Subject: Two-person sauna cabin for homes and small hotels

Hello,

Our dealers keep asking for an indoor sauna cabin for two people who have a spare bathroom corner but no builder. It should have an electric stove with stones that bathers can throw water on. We expect to sell about 300 a year. It is a premium product, so the finish matters more than the last bit of cost, but it isn't a one-off.

With the door shut and everything that sticks out counted, it must fit a floor of 1450 x 1450 mm and stay under 2150 mm high. It stands loose on a level floor. Two people carry it through an 800 mm doorway and put it up with hand tools, and it must come apart again when the owner moves. Nothing they have to carry may weigh more than 50 kg.

Power comes from one 230 V, 16 A socket. We want 90 °C at the ceiling within 45 minutes. The stove must meet EN 60335-2-53, and bare legs must be kept off hot metal.

Two adults sit side by side on a seat at least 950 mm wide, 350 to 460 mm above the floor inside, with 350 mm of depth in front of any backrest. It carries 2000 N. People dislike feeling boxed in, so they should see out on three sides.

Nobody may ever be trapped. The door opens with a push of under 50 N from inside and shuts by itself. The way in is at least 480 mm wide and 1500 mm high. The shut door takes a 150 N shove from outside, and either handle takes 300 N from someone steadying themselves.

We are a joinery company with saws, moulders, routers, presses and a spray room. Nearby firms do turning, milling, sheet metal, casting, plastics, upholstery and glass, and electrical wholesalers deliver weekly.

Regards,
Product management

The designer's answer:

**Three kilowatts have to be enough**

The socket decides the size of the room. 230 V x 16 A is 3.7 kW at most, and a sauna draws its current for hours, so I settle on 3 kW, which is 13 A. If I fill the permitted floor, the inside comes to about 1.29 x 1.24 x 1.79 m, or 2.9 m³, with 1.05 kW for each cubic metre. A cabin 1200 mm square and 1900 mm high has 1.10 x 1.10 x 1.79 m inside. That is 2.17 m³ and 1.38 kW/m³, and it still seats two, so I take the smaller one.

The view works against the heat. Glass in the front and both sides adds up to 3.2 m². At roughly 5.5 W/m²K and a mean difference of 50 K it loses about 880 W, nearly a third of the stove's output. I accept that, because three-sided sight is asked for, but the heating time will suffer.

**Panels that two people can lift**

A ready-built cabin won't pass an 800 mm doorway, so it comes as floor, back, two sides, front and roof. Solid 44 mm planks would be simple, but the back wall alone would weigh 1.10 x 1.82 x 0.044 m x 370 kg/m³ = 33 kg. I want two onyx panels there for the premium look, and their 16 kg would bring the wall to the 50 kg limit. So each wall is a 20 mm half-lapped frame with 12 mm boards on both faces. The back wall then has 18 kg of boards, 16 kg of stone and about 7 kg of frame and mouldings, 41 kg in all.

The boards are cedar, which is light and doesn't feel hot to bare skin. The hidden frames are mostly spruce. Wood moves as the cabin heats and cools, so most wall boards are nailed through the tongue only. The tongue reaches 6 mm past the seam into a groove 7 mm deep, and the faces stand 1 mm apart. Gluing every board to the frame would make the wall bow.

Screws driven through the joints would wear their holes each time the owner moves. Instead, six over-centre buckles draw the back and side walls together. At the front, six brass knobs with M6 studs screw into threaded inserts in the side frames. The floor's rim has a rib that enters the walls, and the roof drops over the wall tops and keeps the box square.

The side windows widen upward, with their rear edge raked 17°. At 1000 mm height that edge is 713 mm from the front. The bench starts at 700 mm, so bathers have timber beside their shoulders and glass ahead of them. The panes stay clear: 34 mm slats with 26 mm gaps would give some privacy, but hide more than half of the view.

**A door that can't trap anyone**

A single glass door across the 1000 mm front opening would weigh 34 kg in 8 mm glass and sweep almost a metre of bathroom. I use a 530 x 1700 mm door between two fixed panes. Its glass weighs 0.53 x 1.70 x 0.008 m x 2500 kg/m³ = 18 kg, or about 24 kg with fittings. It opens outward and has no latch. Bought self-closing glass hinges, 1300 mm apart, hang it on the right pane. Its weight pulls on each hinge with 235 N x 285 / 1300 = 52 N, which the pane passes to rubber-lined grooves in post and rails.

A polycarbonate profile on the closing edge has a 1.5 mm fin that laps the left pane by 19 mm and stops the door. A 150 N shove, spread over 400 mm of fin with a 3.5 mm lever, gives 525 N·mm / 150 mm³ = 3.5 MPa, where polycarbonate yields at roughly 60 MPa.

The handles are bolted back to back through the glass. The hand meets 300 mm of clear acrylic rod between brass sleeves, because bare brass would be unpleasant inside. The rod is glued into the lower sleeve only and has 2 mm to grow in the upper one.

**Hot stones in a narrow corner**

The stove stands in the front left corner. A wall-hung one would put its load and heat on a light panel, so this one stands on a steel hearth on the deck. Its casing is only 170 x 340 mm, which leaves 58 mm to the boards. Two 1.5 kW tubular elements stand among 12 kg of stones inside a second shell, and air rising between the shells cools the casing. Most water that passes the stones falls through the tray's slot into a drip pan. The terminals sit in an IP66 box behind the rear stand, below the heated tubes.

A slatted guard keeps legs away. Air enters through the 5 mm gap under the door and leaves by a sliding ceiling vent of 36 cm².

The control unit hangs outside on the back wall, and the roof holds only 12 V. With bare ends the stove's lead would need an electrician at every move, so it has an earthed 16 A plug that screws into the unit's outlet. The plug is 28 mm across and passes a 32 mm hole in the back wall, where slit grommets then close round the lead. A 135 °C cut-out above the stove opens a safety contactor in series with the control relay, so a stuck relay can't keep the stove on.

**The seat**

The bench has five cedar boards, 77 x 20 mm, on four bearers between two 72 x 30 mm aprons. The rear apron lies on a ledge along the wall, while the front one spans between legs that stand over floor joists. If all 2000 N reaches the front apron through the two inner bearers, the bending stress is 1000 N x 358 mm / 23,000 mm³ = 16 MPa at the bearer's housing. One adult's 1000 N on a single board between bearers 353 mm apart gives 17 MPa. I reckon on roughly 34 MPa for hot wood. The bench's screw heads all sit under it, since hot heads burn skin.

**Making 300 a year**

That volume suits batches and doesn't pay for special moulds. One tongue-and-groove section serves nearly all wall boards and a wider one serves floor and ceiling, both run on the moulder. Frames are sawn, with routed laps whose corners leave room for the cutter. Stove sheets are laser-cut stainless steel, folded or rolled. Knobs and the handles' sleeves, standoffs and roses are turned from brass bar. Glass, hinges, buckles, elements, controls and lights are bought, and the glass is notched and drilled before toughening.

On site the floor is levelled, the back wall stood on it, the side walls added and the buckles closed. Backrest, bench, stove and guard go in while the front is open. Then come the front frame with its knobs, the door and the roof. The control unit, leads and dust cover follow, and the stones go in last.

**Check against the brief**

- Floor space: met, 1260 mm over the knobs and 1307 mm from handle to mains plug. The cabin stands loose, with nothing fixed to the building.
- Height: met, about 1935 mm over the cable loop on the roof.
- Doorway and panel weight: met. No panel is thicker than 100 mm, and the heaviest is about 41 kg.
- Hand tools, and taking apart: met for the cabin's panels and the stove's plug, missed for the fittings. Bench, backrest, guard, stove, control unit, dust cover and cable clips are screwed into wood, and the holes will wear with each move. Those screws must become machine screws in threaded inserts. I still have to find the inserts room in the frames behind the wall boards, and in the deck under the hearth and the clips, which is only 12 mm thick.
- Socket: met, 13 A for the stove.
- 90 °C in 45 minutes: missed. I estimate about 70 minutes, still to be tested. That is the price of the glass and the plug. Insulated wall in place of glass wouldn't save 25 minutes: without the 880 W it would still take about 70 x (3000 - 880) / 3000 = 49. So I must ask the buyer: is 70 acceptable, or may the stove have a stronger supply than one 16 A socket?
- EN 60335-2-53: to be tested. The guard's slats come within 36 mm of the casing, and I have no proof yet of the wood's temperature there.
- Legs off hot metal: met by the guard, whose gaps of at most 52 mm are too narrow for a leg and whose top slat ends 28 mm above the casing. But it leaves only 816 mm of floor width in front of the bench, so the left bather's legs are cramped. That stays open until the buyer says whether it will do.
- Seat size: met with the water bucket set aside, 1086 mm wide, 413 mm high and 398 mm deep in front of the backrest.
- 2000 N on the seat: calculated as above, to be load-tested.
- View on three sides: met, through the glass front and a clear window in each side. The price is that people outside can see in.
- Way in: met in height, 1710 mm, but not yet shown in width. It is about 536 mm wide beside the guard. In a straight line past the open door's inner handle it is just 480 mm, with nothing to spare for tolerances or if the hinges stop short of 92°. The wider-opening hinges in the next point but one must settle it.
- Opening force: to be tested, as it rests on the bought hinges. There is no latch.
- Shuts by itself: missed when the door is opened wide. The hinges close it only over the last 25°, so it has to be pushed back that far. It needs hinges that open to 95° and close from there in sauna heat, still with a push under 50 N. The extra 3° add 470 mm x sin 3° = 25 mm to the way past the inner handle.
- 150 N shove: calculated as above, to be tested.
- 300 N on a handle: missed, as the hinges are too weak, and the handles themselves and the right pane in its rubber-lined grooves are still to be tested. The inner handle's screw has an 8 mm neck that sees about 817 N x 11.1 mm / 50 mm³ = 180 MPa. Annealed 303 steel is only sure of about 190 MPa, before the notch counts, so the neck must be thicker. Door plus pull briefly exceed the hinges' 45 kg rating. The new hinges must carry (235 N x 285 + 300 N x 470) / 285 = 730 N, so 82 kg a pair with a tenth to spare, and may need other notches in the glass.
- Cost: not costed.

**Open points**

The model that follows still lacks these changes.

- Release waits for the hinges, the thicker screw neck, the threaded inserts, all the tests named above and the buyer's answers on heating time and legroom.

design.py (build123d, millimetres) builds the pieces and their assembly, and ends with product, the parts list, where each made piece names the folder of its shop programs. Its other words: bodies: what moves as one, the first standing still; joins: how the copies of a body hold; joints: a tree, each at 0 in the pose drawn; holds_by: the pair that keeps a setting, or hand, or load; stops: copies that meet at the end of a range; cables: drawn only; order: each copy with the way it comes from, and how far; show: about six seconds of the product at work; carries: the load of its use; yearly: how many are made in a year; spec: the ratings, loads, sizes and flows of such a product. Part 1 of 3:

FILE: design.py
"""Two-person indoor sauna: boarded panels, a glass front with a self-closing door, and an electric stone stove."""
from math import cos, radians, sin, sqrt, tan

from build123d import *


WIDTH, DEPTH, HEIGHT = 1200, 1200, 1900
POST_W, POST_D, FRONT_RAIL = 100, 56, 95
BOARD_T, CORE = 12, 20  # boards on both faces of a frame
WALL = CORE + 2 * BOARD_T
INSIDE = 550  # half the inside width
WALL_X, BACK, SPAN = INSIDE + WALL / 2, DEPTH - WALL, 2 * INSIDE
MID_Y, MID_Z = POST_D + INSIDE, HEIGHT / 2
SILL_H, WALL_TOP, CEILING, TRIM_PROUD = 55, 1875, 1835, 4
FIT, PLAY, LOCATE = 0.2, 0.8, 10  # glued and dry joints; depth of the tongues between panels
EASE, ROUTED_R = 3, 4  # edges that a hand meets; corners of mortises

# Boards
PITCH, FIRST_SEAM, ROWS, VEE = 83, 160, 20, 1
SWELL, TONGUE, GROOVE = 1, (6, 3.6), (7, 4.4)
SEAMS = [FIRST_SEAM + k * PITCH for k in range(ROWS + 1)]
DECK_PITCH, DECK_COUNT, DECK_L = 98, 11, SPAN - 2
EDGE_BOARD, STRIP = (DECK_L - (DECK_COUNT - 2) * DECK_PITCH) / 2, (20, 13)
BRAD, NAIL, STAGGER = (1.2, 30), (1.6, 45), 5  # brads through the tongues, set off from those of the other face; nails in strips and mouldings
SHORT_BRADS, REAR_BRAD, RAKE_BRAD, BACK_BRADS, RIB_BRADS = [80, 190], BACK - 30, 50, [-510, 0, 510], [-535, -100, 100, 535]
STRIP_NAILS = [-4 * DECK_PITCH, 0, 4 * DECK_PITCH]

# Side windows
WINDOW_Y, WINDOW_FOOT, RAKE = 222, 236, 17
WINDOW_LOW, WINDOW_HIGH = FIRST_SEAM + TONGUE[0], SEAMS[-2]
WINDOW_H, SLOPE, RAKE_COS = WINDOW_HIGH - WINDOW_LOW, tan(radians(RAKE)), cos(radians(RAKE))
WINDOW_HEAD, RAKE_L = WINDOW_FOOT + WINDOW_H * SLOPE, WINDOW_H / RAKE_COS
SURROUND_W, SURROUND_PROUD, LINING = 22, 6, 8
SIDE_GLASS, GLASS_ROOM = 6, 2

# Wall frames, half-lapped
STUD, WIDE_STUD, LAP, LAP_ROOM = 60, 100, 30, 5
FRAME_LOW, FRAME_HIGH = WINDOW_LOW - WIDE_STUD, WALL_TOP + LOCATE
FRAME_H, HEAD_RAIL = FRAME_HIGH - FRAME_LOW, FRAME_HIGH - WINDOW_HIGH
FRONT_STILE, FRONT_TONGUE, REAR_STILE = 90, 44, 70
FRAME_FRONT = POST_D - FRONT_TONGUE
RAIL_FROM, RAIL_TO = FRAME_FRONT + FRONT_STILE - LAP, BACK - REAR_STILE + LAP
BACK_RAIL_L, BACK_STUD_L = 2 * (INSIDE + LOCATE - WIDE_STUD + LAP), FRAME_H - 2 * (WIDE_STUD - LAP)
NOGGING_L = 420

# Floor and roof frames
JOIST, JOISTS, HOUSED = (40, 30), [212 * (k - 2.5) for k in range(6)], 12  # a joist lies under each bench leg
DECK = JOIST[1] + BOARD_T
COVER_T, RIB_T, RIBS, RIB_HOUSED = 6, 20, [-539, -100, 100, 539], 8
RIB_LOW, RIB_HIGH = CEILING + BOARD_T, HEIGHT - COVER_T
ROOF_IN = INSIDE - 1 - RIB_T
COVER_W, RIB_HOLES, RIB_HOLE_D = 1076, [-400, -200, 200, 400], 20
COVER_SCREWS = [(x, y) for x in (-480, 480) for y in RIBS]

# Knobs and buckles
KNOB_Y, KNOB_Z = 37, [-830, 0, 830]
KNOB_STEPS = [(21, 0), (21, 4), (19, 6), (16, 6), (16, 11), (13, 14), (13, 17), (7, 24), (6, 28), (4, 30)]
KNOB_THREAD, KNOB_STUD, KNOB_HOLE, INSERT_D = 10, 45, 8, 10  # M6
BUCKLE_Z, BUCKLE_T = [-8 * PITCH, 0, 8 * PITCH], 2
BUCKLE_SCREWS, KEEPER_SCREWS, KEEPER_PILOT = [(-76, 0), (-58, 0)], [(32, -10), (32, 10)], (2.5, 20)

# Glass front
GLASS, GLASS_Y, DOOR_W, DOOR_GAP = 8, POST_D / 2, 530, 5
OPENING_W, OPENING_H = WIDTH - 2 * POST_W, HEIGHT - 2 * FRONT_RAIL
DOOR_H, PANE_X, RAIL_D = OPENING_H - 2 * DOOR_GAP, DOOR_W / 2 + DOOR_GAP, 54  # the rails are flush with the posts' backs
CHANNEL, CHANNEL_T = 12, 2  # glazing groove and its rubber
TENON = (30, 52, 18)
SEAL_T, SEAL_GRIP, SEAL_FIN, CHANNEL_PINCH = 1.5, 14, 24, 0.4
SEAL_PINCH = 0.3  # each leg of the seal is sprung open so far by the glass

# Hinges, bought: the origin is on the pin, the door lies toward -x
HINGE_Z, LEAF_W, LEAF_H, PLATE_T = [-650, 650], 55, 90, 7
GASKET, GASKET_FREE = 1, 1.3  # as squeezed on the glass, and as cut
DOOR_EDGE = 20
PANE_EDGE, HINGE_X = DOOR_EDGE - DOOR_GAP, DOOR_W / 2 + DOOR_EDGE
SEAT = GLASS / 2 + GASKET
HALF = SEAT + PLATE_T
KNUCKLE_H, THRUST_T, NOTCH_R, OPEN = 40, 2, 2, 92
NOTCH_D, NOTCH_H = PANE_EDGE + HALF + 0.5, KNUCKLE_H + 2 * THRUST_T + 0.4
BOSS_W, BOSS_H, BOSS_TOP, LEAF_SCREWS = 42, 72, SEAT - 0.5, [(35, -28), (35, 28)]
LEAF_TAP, COVER_SINK = 10.5, 13.44  # M6 screws to ISO 10642
PIN_D, PIN_PLAY, THRUST_D = 12, 0.05, 20

# Handles
HANDLE_X, HANDLE_Y, HANDLE_FIX = -185, 62, 200
ROD_D, SLEEVE_D, SLEEVE_L, COLLAR_D, COLLAR_L, BALL_D = 32, 35, 100, 40, 5, 50
ROSE_D, ROSE_T, STANDOFF_D = 52, 8, 20
ROSE_HOLE, RELIEF = 8.5, (6.2, 2.5)
ROD_PLAY, ROD_GROWTH = 0.4, 2  # acrylic grows 0.8 in the heat, and slides in the upper sleeve
ROD_SOCKET, SPIGOT_D, SPIGOT_L, BALL_NECK, GLUE_GAP = 25, 20, 10, 26, 0.1
SPOT_DEPTH, STANDOFF_STUD, STANDOFF_TAP, GLASS_HOLE = 4, 12, 17, 12
HEAD_D, HEAD_L, NECK_D, NECK_L, SHANK_L, SHANK_THREAD, DRIVE_SLOT = 12, 18, 8, 4.2, 40, 20, (1.5, 2.5)
ROSE_TOP = SEAT + ROSE_T
STANDOFF_L = HANDLE_Y - SLEEVE_D / 2 + SPOT_DEPTH - ROSE_TOP
BALL_CENTRE = sqrt(BALL_D**2 - BALL_NECK**2) / 2

# Bench, backrest and feature panels
BENCH_Y, BENCH_TOP, BENCH_L, APRON = 700, 455, 1086, (72, 30)
BENCH_D, BENCH_LOW = BACK - 1 - BENCH_Y, BENCH_TOP - APRON[0]
BENCH_MID = BENCH_Y + BENCH_D / 2
SEAT_BOARD, SEAT_PITCH, SEAT_COUNT = (77, 20), 79, 5
BEARER_W, BEARER_X = 40, 170
BEARER_L = BENCH_D - 2 * (APRON[1] - HOUSED)
LEG, LEDGE_H, LEG_SET = (36, 30), 40, 4
LEDGE_L, LEDGE_Z = BENCH_D - 2 * (LEG_SET + LEG[1] - HOUSED), BENCH_LOW - LEDGE_H / 2
LEDGE_SCREWS, SEAT_SCREWS, SEAT_SCREW_X, BACK_LEDGE_SCREWS = [-130, 130], [-90, 90], 527, [-480, 0, 480]
LEG_Z, LEG_SCREW = (SILL_H + BENCH_LOW) / 2, -104  # near the foot
REST_L, REST_T, REST_Z, UPRIGHT = 1030, 18, 910, (296, 44, 40)
REST_WIDE, REST_NARROW, REST_WIDE_Z, REST_NARROW_Z, REST_SCREWS = 56, 38, [-120, 120], [-37, 37], [-74, 74]
UPRIGHT_X = (REST_L - UPRIGHT[1]) / 2
PANEL_W, PANELS, MOULDING = 1068, [(495, 745), (1060, 1820)], (26, 20)
STONE_T, STONE_LAP, LED_STRIP = 6, 12, (900, 10, 4)
PANEL_NAILS = [-510, 510]  # over the back wall's stiles

# Stove guard
GUARD_Y, GUARD_X, GUARD_TOP, GUARD_POST = [134, 646], -266, 650, (48, 28)
GUARD_SLAT, GUARD_PITCH, GUARD_COUNT, GUARD_HOUSED = (31, 12), 79, 7, 10
GUARD_MID = (DECK + GUARD_TOP) / 2
GUARD_Z = [(k - (GUARD_COUNT - 1) / 2) * GUARD_PITCH for k in range(GUARD_COUNT)]
GUARD_SCREWS = [-2.5 * GUARD_PITCH, 2.5 * GUARD_PITCH]
GUARD_SHORT = (-INSIDE + GUARD_POST[1] - GUARD_HOUSED, GUARD_X - GUARD_POST[0] + GUARD_HOUSED)

# Stove: the guard's bay takes no stock heater. It stands on the floor, 52 from the window beads
STOVE_AT, STOVE_W, STOVE_L, STOVE_R, STOVE_TOP, SIGHT_HOLE = (-407, 355), 170, 340, 25, 527, (35, 272, 6)
SHEET, FLANGE, SEAM, TAB_PLAY, SCREW_HOLE, CORE_HOLE = 1, 20, 0.5, 0.6, 4.5, 2.8
TRAY_TOP, TRAY_T, TRAY_SLOT = 192, 2, (56, 276)  # air comes in, water drains and the elements lift out through the slot
JACKET_LOW, SKIRT_LOW, JACKET_SCREW_Y = TRAY_TOP - FLANGE, 65, 25
JACKET_SCREW_Z = [TRAY_TOP - 12, STOVE_TOP - 12]
WELL_W, WELL_L, WELL_TABS, TAB, WELL_GROWTH = 130, 300, [-80, 80], (20, 7), 3  # the hot well grows 2 more than the jacket, and its tabs slide in the rim
WELL_H, AIR_SLOT, AIR_PITCH, AIR_OFF = STOVE_TOP - SHEET - WELL_GROWTH - TRAY_TOP, (42, 6), 52, 6.5
STONE, STONE_X, STONE_Y, STONE_LAYERS = (40, 104, 80), 40, 58, 3
ELEMENT_X, ELEMENT_D, ELEMENT_HOLE, ELEMENT_ENDS, ELEMENT_TAIL, ELEMENT_FLANGE = [-15, 15], 8.5, 10, [-20, 20], 25, (22, 70, 4)
EARTH_BOSS = 9  # on an element's flange: it seats on the terminal box, metal to metal, and sets the gasket's squeeze
ELEMENT_PITCH, ELEMENT_LEGS, ELEMENT_LOW, ELEMENT_HIGH = 40, 6, TRAY_TOP + 15, TRAY_TOP + 234  # 4 W a cm2; the ends under the tray are unheated
STAND_T, STAND_W, STAND_Y, STAND_EAR, STAND_SCREW, STAND_WINDOW = 2.5, 144, 140, 36, (118, TRAY_TOP - 30), (58, 76)
STAND_SCREWS = [(s * STAND_SCREW[0], STAND_SCREW[1]) for s in (-1, 1)]
BOX, BOX_Z, BOX_WALL, BOX_LUG, BOX_SCREW_X, GLAND_AT = (115, 90, 51), 100, 3, (144, 30), 65, (-17, 27)
LID_SCREWS, LID_TAP, BOSS_D, PAD, PAD_TAP = [(x, y) for x in (-50.5, 50.5) for y in (-38, 38)], 12, 12, 10, 8
BLOCK, BLOCK_X, BLOCK_FOOT, BLOCK_SCREWS = (40, 22, 20), -40, 5, [-7, 7]
EARTH_AT, LOCK_WASHER, NUT_H, LUG_T, LUG_L = (38, 24), 0.5, 3.2, 0.8, 15
PAD_SCREWS = [(BLOCK_X, y) for y in BLOCK_SCREWS] + [EARTH_AT]
HEARTH_T, HEARTH, HEARTH_SCREWS = 1.5, (176, 448), [(x, y) for y in (-210, 210) for x in (-20, 20)]  # all in one board, so that it can swell
DRIP_PAN = (162, 265, 20)  # Gastronorm 1/4, EN 631

# Ceiling fittings: (x, y)
STAR_X, STAR_Y, STAR_D = 3 * DECK_PITCH, [310, 620, 930], 10
LAMP_Y, LAMP_D, SPEAKER_Y, SPEAKER_D = 770, 60, 790, 72
SENSOR_AT, SENSOR_LEAD, SENSOR_SCREWS = (58, 225), -26, [(8, 0), (25, 0)]  # a sensor covers its lead's hole
CUT_OUT_AT = (-4 * DECK_PITCH, STOVE_AT[1])  # the stove's own sensor and cut-out hang in its plume
VENT_AT, VENT_FRAME, VENT_WAY, VENT_SLIDE, VENT_HOLE = (25, 930), (180, 130, 14), (156, 106, 7), (80, 104, 6), (46, 80)
VENT_TRAVEL, VENT_GRIP, VENT_WINDOW = VENT_WAY[0] - VENT_SLIDE[0], (14, 50, 14), (140, 86)
DUCT_WALL, VENT_R = 15, 8  # the duct keeps steam out of the roof

# Wiring: the control unit hangs low on the outside of the back wall, in the room's air
POWER_BOX, POWER_AT, POWER_SCREWS = (170, 260, 42), (-475, 620), [-145, 145]
JUNCTION, JUNCTION_SCREWS, CORD_AT = (30, 120, 50), [-72, 72], (-250, 1040)
KEYPAD_AT, KEYPAD_ROW, KEYPAD_SCREWS = 135, 15, [(0, -PITCH), (0, PITCH)]  # outside the right wall
LEAD_WAY, CABLE_HOLE, COVER_LEAD_X = 12, 14, 500  # the keypad's lead rises inside the wall, behind the front stile
KEYPAD_LEAD = FRAME_FRONT + FRONT_STILE + LEAD_WAY / 2
LEAD_X, LEAD_ROWS, GROMMET_D = -440, [0, 10], 16  # where the leads of stove and light strips pass the back wall
STOVE_PLUG, LEAD_HOLE = (28, 60, 24, 8), 32  # the plug's body and threaded nose; the hole lets it through the wall
OUTLET = (POWER_AT[0] - LEAD_X, -POWER_BOX[1] / 2, POWER_BOX[2] / 2)  # for the stove's plug, in the underside of the control unit
CABLE_D, LEAD_D, CABLE_GRIP = 9, 4, 0.4
CLIP_R, CLIP_SCREW, CLIP_ROWS, FLOOR_LEAD_X, FLOOR_CLIPS = 6.5, 14, [8, 16], -505, [760, 1080]

# Bucket and ladle
BUCKET_AT, BUCKET_TURN, BUCKET_R, BUCKET_H, STAVES, STAVE_T = (40, 865), 58, 135, 150, 12, 15
EAR_H, EAR_R, EAR_WAIST, HOOP_W, HOOP_Z = 275, 31, 22, 16, [24, 100]
CROZE_Z, BASE_T, BASE_APOTHEM, BASE_ROOM = 10, 12, 124, 1.5  # the base floats, so that the staves can shrink
HOOP_GAP, HOOP_NAILS, NAIL_HOLE = 2, [5, 180, 355], 2  # degrees: a hoop is an open strap, drawn tight and nailed
LINER_R, LINER_H, LINER_T = 118, 125, 1.5
LADLE_D, LADLE_L, LADLE_TILT, LADLE_TENON, LADLE_EYE = 20, 330, 35, (10, 12), (5, 30)
BOWL_R, BOWL_H, BOWL_BEVEL, HOLLOW_R, HOLLOW_DEPTH, HOLLOW_CORNER = 42, 50, 16, 26, 38, 8
BOWL_RIM = BOWL_R - BOWL_BEVEL * tan(radians(LADLE_TILT))

MIN, CENTER, MAX = Align.MIN, Align.CENTER, Align.MAX
UP, DOWN, CUT = (CENTER, CENTER, MIN), (CENTER, CENTER, MAX), Mode.SUBTRACT
X, Y, Z = Vector(1, 0, 0), Vector(0, 1, 0), Vector(0, 0, 1)


def raking_edge(z):
    return WINDOW_Y + WINDOW_FOOT + (z - WINDOW_LOW) * SLOPE


# ---------------------------------------------------------------- features, cut into the piece being built
def mortises(face, centres, length, width, depth, r=ROUTED_R):
    with BuildSketch(face) as outline:
        with Locations(*centres):
            RectangleRounded(length, width, r) if r else Rectangle(length, width)
    extrude(outline.sketch, amount=-depth, mode=CUT)


def holes(face, centres, d, depth):
    with BuildSketch(face) as outline:
        with Locations(*centres):
            Circle(d / 2)
    extrude(outline.sketch, amount=-depth, mode=CUT)


def screw_holes(face, centres, d=4.5, head=8):
    with Locations(*[face.location * Pos(c) for c in centres]):
        CounterSinkHole(d / 2, head / 2, counter_sink_angle=90)


def turned(*outline):
    """A round piece from its (radius, z) outline."""
    with BuildPart() as p:
        with BuildSketch(Plane.XZ):
            Polygon(*outline, align=None)
        revolve(axis=Axis.Z)
    return p.part


def folded(plane, *middle_line, t=SHEET, r=None):
    """The section of a bent sheet; its inside radius is one thickness, or r."""
    with BuildSketch(plane) as section:
        with BuildLine():
            FilletPolyline(*middle_line, radius=(r or t) + t / 2)
        trace(line_width=t)
    return section.sketch


# ---------------------------------------------------------------- timber: the grain runs along x
def make_batten(length, width, thickness, r=0):
    with BuildPart() as p:
        with BuildSketch(Plane.YZ):
            RectangleRounded(width, thickness, r) if r else Rectangle(width, thickness)
        extrude(amount=length / 2, both=True)
    return p.part


def make_board(length=SPAN, cover=PITCH, groove=True, tongue=True, bead=False):
    with BuildPart() as p:
        with BuildSketch(Plane.YZ) as section:
            Rectangle(cover - SWELL * tongue, BOARD_T, align=(MIN, CENTER))
            chamfer(section.vertices(), VEE)
            if tongue:
                Rectangle(cover + TONGUE[0], TONGUE[1], align=(MIN, CENTER))
            if groove:
                Rectangle(*GROOVE, align=(MIN, CENTER), mode=CUT)
            if bead:
                with Locations((cover / 2, BOARD_T / 2), (cover / 2, -BOARD_T / 2)):
                    RegularPolygon(VEE, 4, mode=CUT)
        extrude(amount=length)
    return p.part


def make_base_board():
    return make_board(cover=FIRST_SEAM - SILL_H, groove=False)


def make_top_board():
    return make_board(cover=WALL_TOP - SEAMS[-1], tongue=False)


def make_short_board():
    return make_board(WINDOW_Y - POST_D)


def make_keypad_board():
    with BuildPart() as p:
        add(make_short_board())
        holes(Plane.XY.offset(BOARD_T / 2), [(KEYPAD_LEAD - POST_D, PITCH / 2)], CABLE_HOLE, BOARD_T)
    return p.part


def make_lead_board():
    with BuildPart() as p:
        add(make_board())
        holes(Plane.XY.offset(BOARD_T / 2), [(INSIDE + LEAD_X, PITCH / 2)], LEAD_HOLE, BOARD_T)
    return p.part


def make_raked_board(row):
    with BuildPart() as p:
        add(make_board(BACK - raking_edge(SEAMS[row - 1])))
        split(bisect_by=Plane.YZ.rotated((0, 0, -RAKE)))
    return p.part


def make_deck_board():
    return make_board(DECK_L, DECK_PITCH, bead=True)


def make_edge_board(side):
    """It runs on to the wall, under the side strip."""
    return make_board(DECK_L, EDGE_BOARD, groove=side < 0, tongue=side > 0, bead=True)


def make_ceiling_board(round_holes, vent=False):
    """round_holes: (x from the board's middle, y in the cabin, diameter)."""
    top, front = Plane.XY.offset(BOARD_T / 2), MID_Y - DECK_L / 2
    with BuildPart() as p:
        add(make_deck_board())
        for x, y, d in round_holes:
            holes(top, [(y - front, DECK_PITCH / 2 - x)], d, BOARD_T)
        if vent:
            mortises(top, [(VENT_AT[1] - front, DECK_PITCH / 2)], VENT_HOLE[1], VENT_HOLE[0], BOARD_T, VENT_R)
    return p.part


def make_lamp_board():
    return make_ceiling_board([(0, LAMP_Y, LAMP_D), (SENSOR_AT[0] + SENSOR_LEAD, SENSOR_AT[1], STAR_D)] + [(0, y, STAR_D) for y in STAR_Y[:2]], vent=True)


def make_speaker_board(stars):
    return make_ceiling_board([(0, SPEAKER_Y, SPEAKER_D)] + [(0, y, STAR_D) for y in STAR_Y[-stars:]])


def make_sensor_board():
    return make_ceiling_board([(0, CUT_OUT_AT[1] + SENSOR_LEAD, STAR_D)])


def make_stile(width, head_rail, edge, inserts=False):
    """A frame's upright, standing along x from its foot; the rails lap into the edge on side `edge`."""
    face = Plane.XY.offset(CORE / 2)
    with BuildPart() as p:
        Box(FRAME_H, width, CORE, align=(MIN, CENTER, CENTER))
        for end, rail in ((0, WIDE_STUD), (FRAME_H, head_rail)):
            mortises(face, [(end, edge * width / 2)], 2 * rail + FIT, 2 * (LAP + LAP_ROOM), CORE / 2, LAP_ROOM)
        if inserts:
            holes(face, [(MID_Z + z - FRAME_LOW, FRAME_FRONT + width / 2 - KNOB_Y) for z in KNOB_Z], INSERT_D - 1.5, CORE)
    return p.part


def make_front_stile():
    return make_stile(FRONT_STILE, HEAD_RAIL, -1, inserts=True)


def make_rear_stile():
    return make_stile(REAR_STILE, HEAD_RAIL, 1)


def make_back_stile():
    return make_stile(WIDE_STUD, WIDE_STUD, 1)

def make_stud(height, width, rake=0):
    """An upright between the rails, with a lap at each end; its height is measured plumb."""
    length, lean = height / cos(radians(rake)), width * tan(radians(rake))
    with BuildPart() as p:
        with BuildSketch():
            Polygon((0, 0), (lean, -width), (length + lean, -width), (length, 0), align=None)
        extrude(amount=CORE / 2, both=True)
        for end in (0, length):
            mortises(Plane((end, 0, CORE / 2)).rotated((0, 0, rake)), [(0, 0)], 2 * LAP, 3 * width, CORE / 2, 0)
    return p.part


def make_mullion():
    return make_stud(WINDOW_H + 2 * LAP, WIDE_STUD)


def make_raking_stud():
    return make_stud(WINDOW_H + 2 * LAP, WIDE_STUD, RAKE)


def make_back_stud():
    return make_stud(BACK_STUD_L, STUD)


def make_rail(length, width, edge, housings):
    """A frame's rail, lapped at both ends; housings: (from, to) along the edge on side `edge`."""
    face = Plane((0, 0, -CORE / 2), x_dir=X, z_dir=-Z)
    with BuildPart() as p:
        Box(length, width, CORE, align=(MIN, CENTER, CENTER))
        mortises(face, [(0, 0), (length, 0)], 2 * LAP, 2 * width, CORE / 2, 0)
        for a, b in housings:
            mortises(face, [((a + b) / 2, -edge * width / 2)], b - a + FIT, 2 * (LAP + LAP_ROOM), CORE / 2, LAP_ROOM)
    return p.part

def make_side_rail(width, edge, z):
    spans = [(WINDOW_Y - WIDE_STUD, WINDOW_Y), (raking_edge(z), raking_edge(z + LAP) + WIDE_STUD / RAKE_COS)]
    return make_rail(RAIL_TO - RAIL_FROM, width, edge, [(a - RAIL_FROM, b - RAIL_FROM) for a, b in spans])


def make_head_rail():
    """Its front lap runs on, as a way for the keypad's lead."""
    with BuildPart() as p:
        add(make_side_rail(HEAD_RAIL, -1, WINDOW_HIGH))
        mortises(Plane((0, 0, -CORE / 2), x_dir=X, z_dir=-Z), [(0, 0)], 2 * (LAP + LEAD_WAY), 2 * HEAD_RAIL, CORE / 2, 0)
    return p.part


def make_foot_rail():
    return make_side_rail(WIDE_STUD, 1, WINDOW_LOW - LAP)


def make_back_rail():
    return make_rail(BACK_RAIL_L, WIDE_STUD, 1, [((BACK_RAIL_L - STUD) / 2, (BACK_RAIL_L + STUD) / 2)])


def make_nogging():
    return make_batten(NOGGING_L, STUD, CORE)


def make_mitred(outline, length, start, end):
    """One side of a frame: y = 0 is the edge of the opening, and the two highest corners are rounded."""
    with BuildPart() as p:
        with BuildSketch(Plane.YZ.offset(length / 2)) as section:
            Polygon(*outline, align=None)
            fillet(section.vertices().group_by(Axis.Y)[-1], EASE - 1)
        extrude(amount=length, both=True)
        split(bisect_by=Plane.YZ.rotated((0, 0, start)))
        split(bisect_by=Plane((length, 0, 0), z_dir=X).rotated((0, 0, -end)), keep=Keep.BOTTOM)
    return p.part


def make_surround(length, start, end, hand=1):
    flange, top = SURROUND_W - LINING, WALL / 2 + SURROUND_PROUD
    outline = [(-LINING, SIDE_GLASS / 2), (0, SIDE_GLASS / 2), (0, WALL / 2), (flange, WALL / 2), (flange, top), (-LINING, top)]
    return make_mitred(outline, length, *(start, end)[::hand])


def make_window_jamb():
    return make_surround(WINDOW_H, 45, 45)


def make_window_head(hand):
    return make_surround(WINDOW_HEAD, 45, 45 + RAKE / 2, hand)


def make_window_rake(hand):
    return make_surround(RAKE_L, 45 + RAKE / 2, 45 - RAKE / 2, hand)


def make_window_sill(hand):
    return make_surround(WINDOW_FOOT, 45 - RAKE / 2, 45, hand)


def make_sill(proud=TRIM_PROUD, joists=JOISTS):
    """y points out of the cabin; the rib enters the channel under the wall."""
    with BuildPart() as p:
        with BuildSketch(Plane.YZ):
            with Locations((-WALL / 2, 0)):
                Rectangle(WALL + proud, SILL_H, align=(MIN, MIN))
            Rectangle(CORE - PLAY, SILL_H + LOCATE, align=(CENTER, MIN))
        extrude(amount=SPAN / 2, both=True)
        for x in joists:
            mortises(Plane.XZ.offset(WALL / 2), [(x, 0)], JOIST[0] + 2 * ROUTED_R, 2 * JOIST[1], HOUSED)
    return p.part


def make_back_sill():
    return make_sill(0, [])


def make_joist():
    return make_batten(SPAN + 2 * HOUSED, *JOIST)


def make_side_strip():
    return make_batten(DECK_L, *STRIP, EASE - 1)


def make_back_strip():
    return make_batten(SPAN - 2 * (STRIP[0] + 1), *STRIP, EASE - 1)


def make_front_strip():
    """Fast on a front rail, it laps the ends of the floor's or the ceiling's boards."""
    return make_batten(SPAN - 2 * (STRIP[0] + 2), *STRIP, EASE - 1)


def make_roof_rail():
    """y points out of the cabin from the wall's middle; the groove takes the wall's top."""
    inner, leg, ledge = ROOF_IN - WALL_X, ROOF_IN + RIB_T - WALL_X, COVER_W / 2 + 1 - WALL_X
    low, cap, cover = RIB_LOW - HEIGHT, WALL_TOP - HEIGHT, -COVER_T
    with BuildPart() as p:
        with BuildSketch(Plane.YZ):
            Polygon((inner, low), (leg, low), (leg, cap), (WALL / 2 + TRIM_PROUD, cap), (WALL / 2 + TRIM_PROUD, 0),
                    (ledge, 0), (ledge, cover), (inner, cover), align=None)
            with Locations((0, cap)):
                Rectangle(CORE + PLAY, 2 * (LOCATE + 1), mode=CUT)
        extrude(amount=DECK_L / 2, both=True)
        mortises(Plane.XZ.offset(-inner), [(x, low / 2) for x in RIBS], RIB_T + FIT, -2 * low, RIB_HOUSED, 0)
        holes(Plane.XY, [(MID_Y - KEYPAD_LEAD, 0)], CABLE_HOLE, -cap)  # for the keypad's plug; spare on the left
    return p.part


def make_roof_cap():
    with BuildPart() as p:
        with BuildSketch(Plane.YZ):
            with Locations((WALL / 2, 0)):
                Rectangle(WALL + 1, HEIGHT - WALL_TOP, align=(MAX, MIN))
            Rectangle(CORE + PLAY, 2 * (LOCATE + 1), mode=CUT)
        extrude(amount=DECK_L / 2, both=True)
    return p.part


def make_roof_rib():
    with BuildPart() as p:
        Box(2 * (ROOF_IN + RIB_HOUSED), RIB_HIGH - RIB_LOW, RIB_T)
        holes(Plane.XY.offset(RIB_T / 2), [(x, 0) for x in RIB_HOLES], RIB_HOLE_D, RIB_T)
    return p.part


def make_dust_cover():
    top = Plane.XY.offset(COVER_T)
    with BuildPart() as p:
        Box(COVER_W, DECK_L, COVER_T, align=UP)
        mortises(top, [(0, VENT_AT[1] - MID_Y)], *VENT_HOLE, COVER_T, VENT_R)
        holes(top, [(CORD_AT[0], CORD_AT[1] - MID_Y)], GROMMET_D, COVER_T)
        holes(top, [(CORD_AT[0] + CLIP_SCREW, RIBS[-1])], LEAD_D, COVER_T)
        holes(top, [(COVER_LEAD_X, KEYPAD_LEAD - MID_Y)], CABLE_HOLE, COVER_T)  # for the keypad's plug
        screw_holes(top, COVER_SCREWS, 4, 7)
    return p.part


def make_rear_post():
    with BuildPart() as p:
        with BuildSketch(Plane.YZ):
            RectangleRounded(WIDTH / 2 - INSIDE, WALL, 1, align=(MIN, CENTER))
            Rectangle(2 * (LOCATE + 1), CORE + PLAY, mode=CUT)
        extrude(amount=MID_Z, both=True)
        holes(Plane.XY.offset(WALL / 2), [(z + v, u) for z in BUCKLE_Z for u, v in KEEPER_SCREWS], *KEEPER_PILOT)
    return p.part


def make_front_post():
    """y points out of the cabin and z to its back."""
    middle = (WIDTH - POST_W) / 2
    with BuildPart() as p:
        with BuildSketch(Plane.YZ):
            RectangleRounded(POST_W, POST_D, EASE - 1)
            with Locations((WALL_X - middle - PLAY / 2, POST_D / 2)):  # takes the side wall's stile
                Rectangle(CORE + PLAY, 2 * (FRONT_TONGUE + 1), mode=CUT)
            with Locations((-POST_W / 2, 0)):
                Rectangle(2 * CHANNEL, CHANNEL, mode=CUT)
        extrude(amount=MID_Z, both=True)
        mortises(Plane.XZ.offset(POST_W / 2), [(s * (HEIGHT - FRONT_RAIL) / 2, 0) for s in (-1, 1)], TENON[1] + 10, TENON[2] + FIT, TENON[0] + 1, 5)
        holes(Plane((0, POST_W / 2, 0), x_dir=X, z_dir=Y), [(z, GLASS_Y - KNOB_Y) for z in KNOB_Z], KNOB_HOLE, CORE)
    return p.part


def make_front_rail():
    """y points to the glass."""
    groove = OPENING_W / 2 - PANE_X + ROUTED_R
    with BuildPart() as p:
        with Locations((0, 0, (RAIL_D - POST_D) / 2)):
            add(make_batten(OPENING_W, FRONT_RAIL, RAIL_D, EASE - 1))
        Box(OPENING_W + 2 * TENON[0], *TENON[1:])
        mortises(Plane((0, FRONT_RAIL / 2, 0), x_dir=X, z_dir=Y), [(s * OPENING_W / 2, 0) for s in (-1, 1)], 2 * groove, CHANNEL, CHANNEL)
    return p.part


def make_apron():
    """y is up; the bearers are housed in the face at +z."""
    face, under = Plane.XY.offset(APRON[1] / 2), APRON[0] / 2 - SEAT_BOARD[1]
    with BuildPart() as p:
        add(make_batten(BENCH_L, *APRON, EASE))
        mortises(face, [(s * BENCH_L / 2, under - APRON[0]) for s in (-1, 1)], 2 * BEARER_W, 2 * APRON[0], HOUSED)
        mortises(face, [(s * BEARER_X, under - BEARER_W / 2) for s in (-1, 1)], BEARER_W + FIT, BEARER_W + FIT, HOUSED)
    return p.part


def make_end_bearer():
    return make_batten(BEARER_L, BEARER_W, APRON[0] - SEAT_BOARD[1], ROUTED_R)


def make_bearer():
    return make_batten(BEARER_L, BEARER_W, BEARER_W, ROUTED_R)


def make_seat_board():
    return make_batten(BENCH_L, *SEAT_BOARD, EASE - 1)


def make_bench_leg():
    """Countersunk from both sides, so that it serves at all four corners."""
    length = BENCH_LOW - SILL_H
    with BuildPart() as p:
        add(make_batten(length, *LEG, EASE - 1))
        mortises(Plane.XY.offset(LEG[1] / 2), [(length / 2, 0)], 2 * LEDGE_H, 2 * LEG[0], HOUSED, 0)
        for s in (-1, 1):
            screw_holes(Plane((0, s * LEG[0] / 2, 0), x_dir=X, z_dir=s * Y), [(LEG_SCREW, 0)])
    return p.part


def make_side_ledge():
    """y points to the wall."""
    with BuildPart() as p:
        add(make_batten(LEDGE_L, LEG[0], LEDGE_H, EASE - 1))
        screw_holes(Plane.XZ.offset(LEG[0] / 2), [(x, 0) for x in LEDGE_SCREWS])
        screw_holes(Plane((0, 0, -LEDGE_H / 2), x_dir=X, z_dir=-Z), [(x, INSIDE - LEG[0] / 2 - SEAT_SCREW_X) for x in SEAT_SCREWS])
    return p.part


def make_back_ledge():
    with BuildPart() as p:
        add(make_batten(SPAN - 2 * (LEG[0] + 1), LEG[0], LEDGE_H, EASE - 1))
        screw_holes(Plane.XZ.offset(LEG[0] / 2), [(x, 0) for x in BACK_LEDGE_SCREWS])
    return p.part


def make_backrest_upright():
    with BuildPart() as p:
        add(make_batten(*UPRIGHT, EASE - 1))
        screw_holes(Plane.XY.offset(UPRIGHT[2] / 2), [(x, 0) for x in REST_SCREWS])
        screw_holes(Plane((0, 0, -UPRIGHT[2] / 2), x_dir=X, z_dir=-Z), [(x, 0) for x in REST_WIDE_Z + REST_NARROW_Z])
    return p.part


def make_backrest_rail(width):
    return make_batten(REST_L, width, REST_T, EASE)


def make_panel_moulding(length):
    """Length over all; the rebate holds the stone against the wall."""
    w, t = MOULDING
    return make_mitred([(0, STONE_T), (STONE_LAP, STONE_T), (STONE_LAP, 0), (w, 0), (w, t), (0, t)], length - 2 * w, 45, 45)


def make_guard_post():
    """The short slats enter the edge at -y, the long ones the face at +z."""
    w, t = GUARD_POST
    size = (GUARD_SLAT[0] + FIT, GUARD_SLAT[1] + FIT, GUARD_HOUSED, EASE)
    with BuildPart() as p:
        add(make_batten(GUARD_TOP - DECK, w, t, EASE))
        mortises(Plane.XZ.offset(w / 2), [(x, 0) for x in GUARD_Z], *size)
        mortises(Plane.XY.offset(t / 2), [(x, (w - t) / 2) for x in GUARD_Z], *size)
    return p.part


def make_guard_wall_post():
    """It stands on the floor strip; x = 0 is the middle slat."""
    face = Plane.XY.offset(GUARD_POST[1] / 2)
    with BuildPart() as p:
        with Locations((STRIP[1] / 2, 0)):
            add(make_batten(GUARD_TOP - SILL_H, GUARD_POST[1], GUARD_POST[1], EASE))
        mortises(face, [(x, 0) for x in GUARD_Z], GUARD_SLAT[0] + FIT, GUARD_SLAT[1] + FIT, GUARD_HOUSED, EASE)
        screw_holes(face, [(x, 0) for x in GUARD_SCREWS])
    return p.part


def make_short_guard_slat():
    return make_batten(GUARD_SHORT[1] - GUARD_SHORT[0], *GUARD_SLAT, EASE)


def make_long_guard_slat():
    return make_batten(GUARD_Y[1] - GUARD_Y[0] - GUARD_POST[1] + 2 * GUARD_HOUSED, *GUARD_SLAT, EASE)


def make_vent_frame():
    with BuildPart() as p:
        with BuildSketch():
            RectangleRounded(*VENT_FRAME[:2], 5)
        extrude(amount=-VENT_FRAME[2])
        mortises(Plane.XY, [(0, 0)], *VENT_WAY, 5)
        mortises(Plane.XY, [(0, 0)], *VENT_WINDOW, VENT_FRAME[2], 5)
    return p.part


def make_vent_duct():
    with BuildPart() as p:
        with BuildSketch():
            RectangleRounded(VENT_HOLE[0] + 2 * DUCT_WALL, VENT_HOLE[1] + 2 * DUCT_WALL, VENT_R)
            RectangleRounded(*VENT_HOLE, VENT_R, mode=CUT)
        extrude(amount=RIB_HIGH - RIB_LOW)
    return p.part


def make_vent_slide():
    with BuildPart() as p:
        with BuildSketch():
            RectangleRounded(*VENT_SLIDE[:2], 6)
        extrude(amount=VENT_SLIDE[2])
        with BuildSketch():
            SlotOverall(VENT_GRIP[1], VENT_GRIP[0], rotation=90)
        extrude(amount=-VENT_GRIP[2])
    return p.part


def make_stave(height=BUCKET_H):
    """The bucket's axis is x; the stave lies toward -z, round outside and flat inside, with a groove for the base."""
    half = 2 * BUCKET_R * tan(radians(180 / STAVES))
    with BuildPart() as p:
        with BuildSketch(Plane.YZ):
            Circle(BUCKET_R)
            Rectangle(2 * half, 2 * (BUCKET_R - STAVE_T), mode=CUT)
            Polygon((0, 0), (-half, -2 * BUCKET_R), (half, -2 * BUCKET_R), align=None, mode=Mode.INTERSECT)
        extrude(amount=height)
        mortises(Plane.XY, [(CROZE_Z + BASE_T / 2, 0)], BASE_T + FIT, 2 * half, BASE_APOTHEM + BASE_ROOM, 0)
    return p.part


def make_ear_stave():
    with BuildPart() as p:
        add(make_stave(EAR_H))
        with BuildSketch():
            with BuildLine():
                Polyline((EAR_H, 0), (0, 0), (0, 2 * EAR_R), (BUCKET_H, 2 * EAR_R), (BUCKET_H, EAR_R + 6))
                waist = ThreePointArc((BUCKET_H, EAR_R + 6), (BUCKET_H + 35, EAR_WAIST), (EAR_H - 40, EAR_R - 1.5))
                ThreePointArc(waist @ 1, (EAR_H - 8, EAR_WAIST + 2), (EAR_H, 0))
            make_face()
            mirror(about=Plane.XZ)
        extrude(amount=-BUCKET_R - 1, mode=Mode.INTERSECT)
    return p.part


def make_bucket_base():
    with BuildPart() as p:
        with BuildSketch():
            RegularPolygon(BASE_APOTHEM, STAVES, major_radius=False, rotation=180 / STAVES)
        extrude(amount=BASE_T)
    return p.part


def make_hoop():
    with BuildPart() as p:
        with BuildSketch(Plane.XZ.rotated((0, 0, HOOP_GAP / 2))):
            with Locations((BUCKET_R, 0)):
                Rectangle(SHEET, HOOP_W, align=(MIN, MIN))
        revolve(axis=Axis.Z, revolution_arc=360 - HOOP_GAP)
        for a in HOOP_NAILS:
            holes(Plane.YZ.rotated((0, 0, a)).offset(BUCKET_R + 2 * SHEET), [(0, HOOP_W / 2)], NAIL_HOLE, 3 * SHEET)
    return p.part


def make_liner():
    r, t = LINER_R, LINER_T
    return turned((0, 0), (r - 3, 0), (r, LINER_H), (r - t, LINER_H), (r - 3 - t, t), (0, t))


LADLE_SEAT = Plane(((BOWL_R + BOWL_RIM) / 2, 0, BOWL_H - BOWL_BEVEL / 2), x_dir=Y, z_dir=X.rotate(Axis.Y, -LADLE_TILT))


def make_ladle_bowl():
    floor = BOWL_H - HOLLOW_DEPTH
    with BuildPart() as p:
        add(turned((0, 0), (BOWL_R - 6, 0), (BOWL_R, 6), (BOWL_R, BOWL_H - BOWL_BEVEL), (BOWL_RIM, BOWL_H),
                   (HOLLOW_R, BOWL_H), (HOLLOW_R, floor + HOLLOW_CORNER), (HOLLOW_R - HOLLOW_CORNER, floor), (0, floor)))
        holes(LADLE_SEAT, [(0, 0)], LADLE_TENON[0], 22)
    return p.part


def make_ladle_handle():
    with BuildPart() as p:
        Cylinder(LADLE_D / 2, LADLE_L, align=UP)
        chamfer(p.edges().sort_by(Axis.Z)[-1], EASE)
        Cylinder((LADLE_TENON[0] - GLUE_GAP) / 2, LADLE_TENON[1], align=DOWN)
        holes(Plane.XZ.offset(LADLE_D / 2), [(0, LADLE_L - LADLE_EYE[1])], LADLE_EYE[0], LADLE_D)  # to hang it by
    return p.part


# ---------------------------------------------------------------- bought hinges: x from the glass's edge, z into the cabin
def leaf_blank():
    """A plate, with a boss that fills the notch in the glass and takes two M6 screws."""
    with BuildPart() as p:
        with BuildSketch(Plane.XY.offset(-HALF)):
            RectangleRounded(LEAF_W, LEAF_H, 1, align=(MIN, CENTER))
        extrude(amount=PLATE_T)
        with BuildSketch(Plane.XY.offset(-SEAT)) as boss:
            Rectangle(BOSS_W, BOSS_H, align=(MIN, CENTER))
            fillet(boss.vertices().group_by(Axis.X)[-1], 4)
        extrude(amount=SEAT + BOSS_TOP)
        holes(Plane.XY.offset(BOSS_TOP), LEAF_SCREWS, 6, LEAF_TAP)
        holes(Plane.XY.offset(BOSS_TOP), LEAF_SCREWS, 5, LEAF_TAP + 2)
    return p.part

def make_pane_leaf():
    """With the pin and its thrust collars."""
    with BuildPart() as p:
        add(leaf_blank())
        mortises(Plane.XY.offset(HALF), [(0, 0)], 2 * NOTCH_D, NOTCH_H, 2 * HALF, NOTCH_R)
        with Locations(Plane.XZ * Pos(PANE_EDGE, 0)):
            Cylinder((PIN_D - PIN_PLAY) / 2, NOTCH_H)
        with Locations(*[Plane.XZ * Pos(PANE_EDGE, 0, s * (NOTCH_H - THRUST_T) / 2) for s in (-1, 1)]):
            Cylinder(THRUST_D / 2, THRUST_T)
    return p.part


def make_door_leaf():
    """Its knuckle turns on the pin."""
    with BuildPart() as p:
        add(leaf_blank())
        with BuildSketch(Plane.XZ):
            with Locations((-DOOR_EDGE, 0)):
                Circle(HALF)
                Rectangle(DOOR_EDGE + NOTCH_D - 0.5, 2 * HALF, align=(MIN, CENTER))
                Circle(PIN_D / 2, mode=CUT)
        extrude(amount=KNUCKLE_H / 2, both=True)
    return p.part


def make_hinge_cover():
    top = Plane.XY.offset(PLATE_T)
    with BuildPart() as p:
        with BuildSketch():
            RectangleRounded(LEAF_W, LEAF_H, 1, align=(MIN, CENTER))
        extrude(amount=PLATE_T)
        mortises(top, [(0, 0)], 2 * NOTCH_D, NOTCH_H, PLATE_T, NOTCH_R)
        screw_holes(top, LEAF_SCREWS, 6.6, COVER_SINK)
    return p.part


def make_hinge_gasket():
    with BuildPart() as p:
        Box(LEAF_W, LEAF_H, GASKET_FREE, align=(MIN, CENTER, CENTER))
        mortises(Plane.XY.offset(GASKET), [(0, 0)], 2 * BOSS_W + 1, BOSS_H + 1, 2 * GASKET)
    return p.part


def make_ring(outside, bore, length):
    with BuildPart() as p:
        Cylinder(outside / 2, length, align=UP)
        Hole(bore / 2)
    return p.part


# ---------------------------------------------------------------- handles, knobs and seals
def make_handle_rod():
    with BuildPart() as p:
        Cylinder(ROD_D / 2, 2 * (HANDLE_FIX - SLEEVE_L / 2 + ROD_SOCKET) - ROD_GROWTH)
    return p.part


def make_handle_sleeve():
    """z = 0 is its standoff, which comes from +x."""
    r, end, seat = SLEEVE_D / 2, SLEEVE_L / 2, Plane.YZ.offset(SLEEVE_D / 2)
    with BuildPart() as p:
        add(turned((0, -end), (r, -end), (r, end - COLLAR_L), (COLLAR_D / 2 - 1, end - COLLAR_L), (COLLAR_D / 2, end - COLLAR_L + 1),
                   (COLLAR_D / 2, end - 1), (COLLAR_D / 2 - 1, end), (0, end)))
        holes(Plane.XY.offset(ROD_SOCKET - end), [(0, 0)], ROD_D + ROD_PLAY, ROD_SOCKET)
        holes(Plane.XY.offset(end), [(0, 0)], SPIGOT_D, SPIGOT_L + 1)
        for d, depth in ((STANDOFF_D + 0.5, 0), (8, STANDOFF_STUD + 2), (6.8, STANDOFF_STUD + 5)):  # seat, M8
            holes(seat, [(0, 0)], d, SPOT_DEPTH + depth)
    return p.part


def make_handle_ball():
    with BuildPart() as p:
        with Locations((0, 0, BALL_CENTRE)):
            Sphere(BALL_D / 2)
        split(bisect_by=Plane.XY)
        Cylinder((SPIGOT_D - GLUE_GAP) / 2, SPIGOT_L, align=DOWN)
    return p.part


def make_rose():
    r, bore = ROSE_D / 2, ROSE_HOLE / 2
    return turned((bore, 0), (r, 0), (r, ROSE_T - 3), (r - 3, ROSE_T), (bore, ROSE_T))


def standoff_blank():
    """Its M8 stud, with a relief, goes into the sleeve."""
    top, end, neck, start = STANDOFF_L, STANDOFF_L + STANDOFF_STUD, RELIEF[0] / 2, STANDOFF_L + RELIEF[1]
    return turned((0, 0), (STANDOFF_D / 2, 0), (STANDOFF_D / 2, top), (neck, top), (neck, start), (4, start), (4, end - 0.8), (3.2, end), (0, end))


def make_outer_standoff():
    with BuildPart() as p:
        add(standoff_blank())
        for d, depth in ((8, STANDOFF_TAP), (6.8, STANDOFF_TAP + 4)):  # M8
            holes(Plane.XY.offset(depth), [(0, 0)], d, depth)
    return p.part


def make_inner_standoff():
    with BuildPart() as p:
        add(standoff_blank())
        holes(Plane.XY.offset(HEAD_L + 1), [(0, 0)], HEAD_D, HEAD_L + 1)
        holes(Plane.YZ.offset(STANDOFF_D / 2), [(0, HEAD_L / 2)], 4, STANDOFF_D / 2)  # M4
    return p.part


def make_collar_screw():
    """M8; the inner handle slips over its head, and a set screw, turned from below with an L-key, enters the neck."""
    r, low, high = (HEAD_D - GLUE_GAP) / 2, (HEAD_L - NECK_L) / 2, (HEAD_L + NECK_L) / 2
    with BuildPart() as p:
        add(turned((0, -SHANK_L), (3.2, -SHANK_L), (4, 0.8 - SHANK_L), (4, 0), (r, 0), (r, low), (NECK_D / 2, low), (NECK_D / 2, high),
                   (r, high), (r, HEAD_L - 0.5), (r - 0.5, HEAD_L), (0, HEAD_L)))
        mortises(Plane.XY.offset(HEAD_L), [(0, 0)], 2 * HEAD_D, *DRIVE_SLOT, 0)
    return p.part


def make_rose_gasket():
    return make_ring(ROSE_D - 2, ROSE_HOLE, GASKET_FREE)


def make_glass_bush():
    return make_ring(GLASS_HOLE, 8, GLASS)


def make_knob():
    with BuildPart() as p:
        add(turned((0, 0), *KNOB_STEPS, (0, KNOB_STEPS[-1][1])))
        for d, depth in ((6, KNOB_THREAD + 2), (5, KNOB_THREAD + 5)):  # M6
            holes(Plane.XY.offset(depth), [(0, 0)], d, depth)
    return p.part


def make_glazing_channel(length):
    """y = 0 is its mouth."""
    with BuildPart() as p:
        with BuildSketch(Plane.YZ):
            Rectangle(CHANNEL, CHANNEL, align=(MIN, CENTER))
            Rectangle(CHANNEL - CHANNEL_T, GLASS - 2 * CHANNEL_PINCH, align=(MIN, CENTER), mode=CUT)
        extrude(amount=length / 2, both=True)
    return p.part


def make_post_channel():
    return make_glazing_channel(OPENING_H + 2 * CHANNEL)


def make_rail_channel():
    return make_glazing_channel(OPENING_W / 2 - PANE_X)


def make_door_seal():
    """Pushed onto the door's edge (y = 0), along which it grows in the heat; its fin stops the door against the outside of the fixed pane."""
    root, mouth = GLASS / 2, GLASS / 2 - SEAL_PINCH
    with BuildPart() as p:
        with BuildSketch(Plane.YZ):
            Polygon((0, 0), (0, root), (SEAL_GRIP, mouth), (SEAL_GRIP, mouth + SEAL_T), (0, root + SEAL_T), (-SEAL_T, root + SEAL_T), (-SEAL_T, 0), align=None)
            mirror(about=Plane.XZ)
            with Locations((0, -GLASS / 2)):
                Rectangle(SEAL_FIN, SEAL_T, align=(MAX, MAX))
        extrude(amount=DOOR_H / 2, both=True)
    return p.part


# ---------------------------------------------------------------- stove
def casing(low, high, end):
    """A band round the stove's front, whose sides run back to y = end."""
    x, y = (STOVE_W - SHEET) / 2, (STOVE_L - SHEET) / 2
    with BuildPart() as p:
        extrude(folded(Plane.XY.offset(low), (-x, end), (-x, -y), (x, -y), (x, end), r=STOVE_R - SHEET), high - low, dir=Z)
    return p.part


def make_jacket():
    """The front half; the same piece, turned round, is the rear half."""
    with BuildPart() as p:
        add(casing(JACKET_LOW, STOVE_TOP, -SEAM / 2))
        holes(Plane.XZ.offset(STOVE_L / 2), [(0, z) for z in JACKET_SCREW_Z], SCREW_HOLE, SHEET)
        holes(Plane.XZ.offset(STOVE_L / 2), [SIGHT_HOLE[:2]], SIGHT_HOLE[2], SHEET)
        holes(Plane.YZ.offset(STOVE_W / 2), [(-JACKET_SCREW_Y, z) for z in JACKET_SCREW_Z], SCREW_HOLE, STOVE_W)
    return p.part


def make_skirt():
    """Open at the back."""
    with BuildPart() as p:
        add(casing(SKIRT_LOW, JACKET_LOW - SEAM, STOVE_L / 2 - STOVE_R))
        holes(Plane.YZ.offset(STOVE_W / 2), STAND_SCREWS, SCREW_HOLE, STOVE_W)
    return p.part


def tray_blank(t, flange):
    """A flanged plate that ties jacket and well together; air rises through its slots between the two."""
    edge, drop = SHEET + 2 * t, JACKET_SCREW_Z[1] - STOVE_TOP
    with BuildPart() as p:
        with BuildSketch():
            RectangleRounded(STOVE_W - 2 * edge, STOVE_L - 2 * edge, STOVE_R - edge)
        extrude(amount=-t)
        for plane, across, length in ((Plane.XZ, STOVE_W, STOVE_L), (Plane.YZ, STOVE_L, STOVE_W)):
            half = (across - t) / 2 - SHEET
            extrude(folded(plane, (-half, -flange), (-half, -t / 2), (half, -t / 2), (half, -flange), t=t), length / 2 - STOVE_R, both=True)
        holes(Plane.XZ.offset(STOVE_L / 2), [(0, drop)], CORE_HOLE, STOVE_L)
        holes(Plane.YZ.offset(STOVE_W / 2), [(s * JACKET_SCREW_Y, drop) for s in (-1, 1)], CORE_HOLE, STOVE_W)
        mortises(Plane.XY, [(s * (WELL_W / 2 + AIR_OFF), k * AIR_PITCH) for s in (-1, 1) for k in range(-2, 3)], *AIR_SLOT[::-1], t, 2)
        mortises(Plane.XY, [(k * AIR_PITCH / 2, s * (WELL_L / 2 + AIR_OFF)) for s in (-1, 1) for k in (-1, 1)], *AIR_SLOT, t, 2)
        mortises(Plane.XY, [(s * (WELL_W - SHEET) / 2, y) for s in (-1, 1) for y in WELL_TABS], 2 * SHEET, TAB[0] + 2 * TAB_PLAY, t, 0)
    return p.part


def make_stove_rim():
    with BuildPart() as p:
        add(tray_blank(SHEET, FLANGE))
        mortises(Plane.XY, [(0, 0)], WELL_W - 8, WELL_L - 8, SHEET, 8)
    return p.part


def make_stove_tray():
    """The grate that the stones stand on."""
    with BuildPart() as p:
        add(tray_blank(TRAY_T, 2 * FLANGE))
        holes(Plane.YZ.offset(STOVE_W / 2), [(y, z - TRAY_TOP) for y, z in STAND_SCREWS], SCREW_HOLE, STOVE_W)
        mortises(Plane.XY, [(0, 0)], *TRAY_SLOT, TRAY_T, 6)
    return p.part


def make_stone_well():
    """Half of the inner shell, with tabs for tray and rim."""
    x, y = (WELL_W - SHEET) / 2, (WELL_L - SHEET) / 2
    with BuildPart() as p:
        extrude(folded(Plane.XY, (SEAM / 2, -y), (x, -y), (x, y), (SEAM / 2, y)), WELL_H, dir=Z)
        with Locations(*[(x, t, WELL_H / 2) for t in WELL_TABS]):
            Box(SHEET, TAB[0], WELL_H + 2 * TAB[1])
    return p.part


def make_stove_stand():
    """The rear one: it shields and carries the terminal box, and the elements pass its window. In the front one the window lets air in."""
    t, face = STAND_T, Plane.XZ.offset(STAND_T - STAND_Y)
    x, y, top = STOVE_W / 2 - SHEET - TRAY_T - t / 2, STAND_Y - t / 2, TRAY_TOP - 2 * TRAY_T - SEAM
    with BuildPart() as p:
        extrude(folded(Plane.YZ, (y, top), (y, t / 2), (HEARTH[1] / 2, t / 2), t=t), STAND_W / 2, both=True)
        extrude(folded(Plane.XY.offset(top), (-x, y - STAND_EAR), (-x, y), (x, y), (x, y - STAND_EAR), t=t), STAND_EAR, dir=-Z)
        mortises(face, [(0, BOX_Z)], *STAND_WINDOW, t)
        holes(face, [(s * BOX_SCREW_X, BOX_Z) for s in (-1, 1)], SCREW_HOLE, t)
        holes(Plane.YZ.offset(STOVE_W / 2), [STAND_SCREW], SCREW_HOLE, STOVE_W)
        holes(Plane.XY.offset(t), HEARTH_SCREWS[2:], SCREW_HOLE, t)
    return p.part


def make_hearth():
    with BuildPart() as p:
        with BuildSketch():
            RectangleRounded(*HEARTH, 6)
        extrude(amount=-HEARTH_T)
        holes(Plane.XY, HEARTH_SCREWS, SCREW_HOLE, HEARTH_T)
    return p.part


# ---------------------------------------------------------------- bought glass and stone
def hinge_notches(edge):
    mortises(Plane.XY.offset(GLASS), [(edge, z) for z in HINGE_Z], 2 * (BOSS_W + GLASS_ROOM), BOSS_H + 2 * GLASS_ROOM, 2 * GLASS, 6)


def make_door():
    with BuildPart() as p:
        Box(DOOR_W, DOOR_H, GLASS)
        hinge_notches(DOOR_W / 2)
        holes(Plane.XY.offset(GLASS / 2), [(HANDLE_X, s * HANDLE_FIX) for s in (-1, 1)], GLASS_HOLE, GLASS)
    return p.part
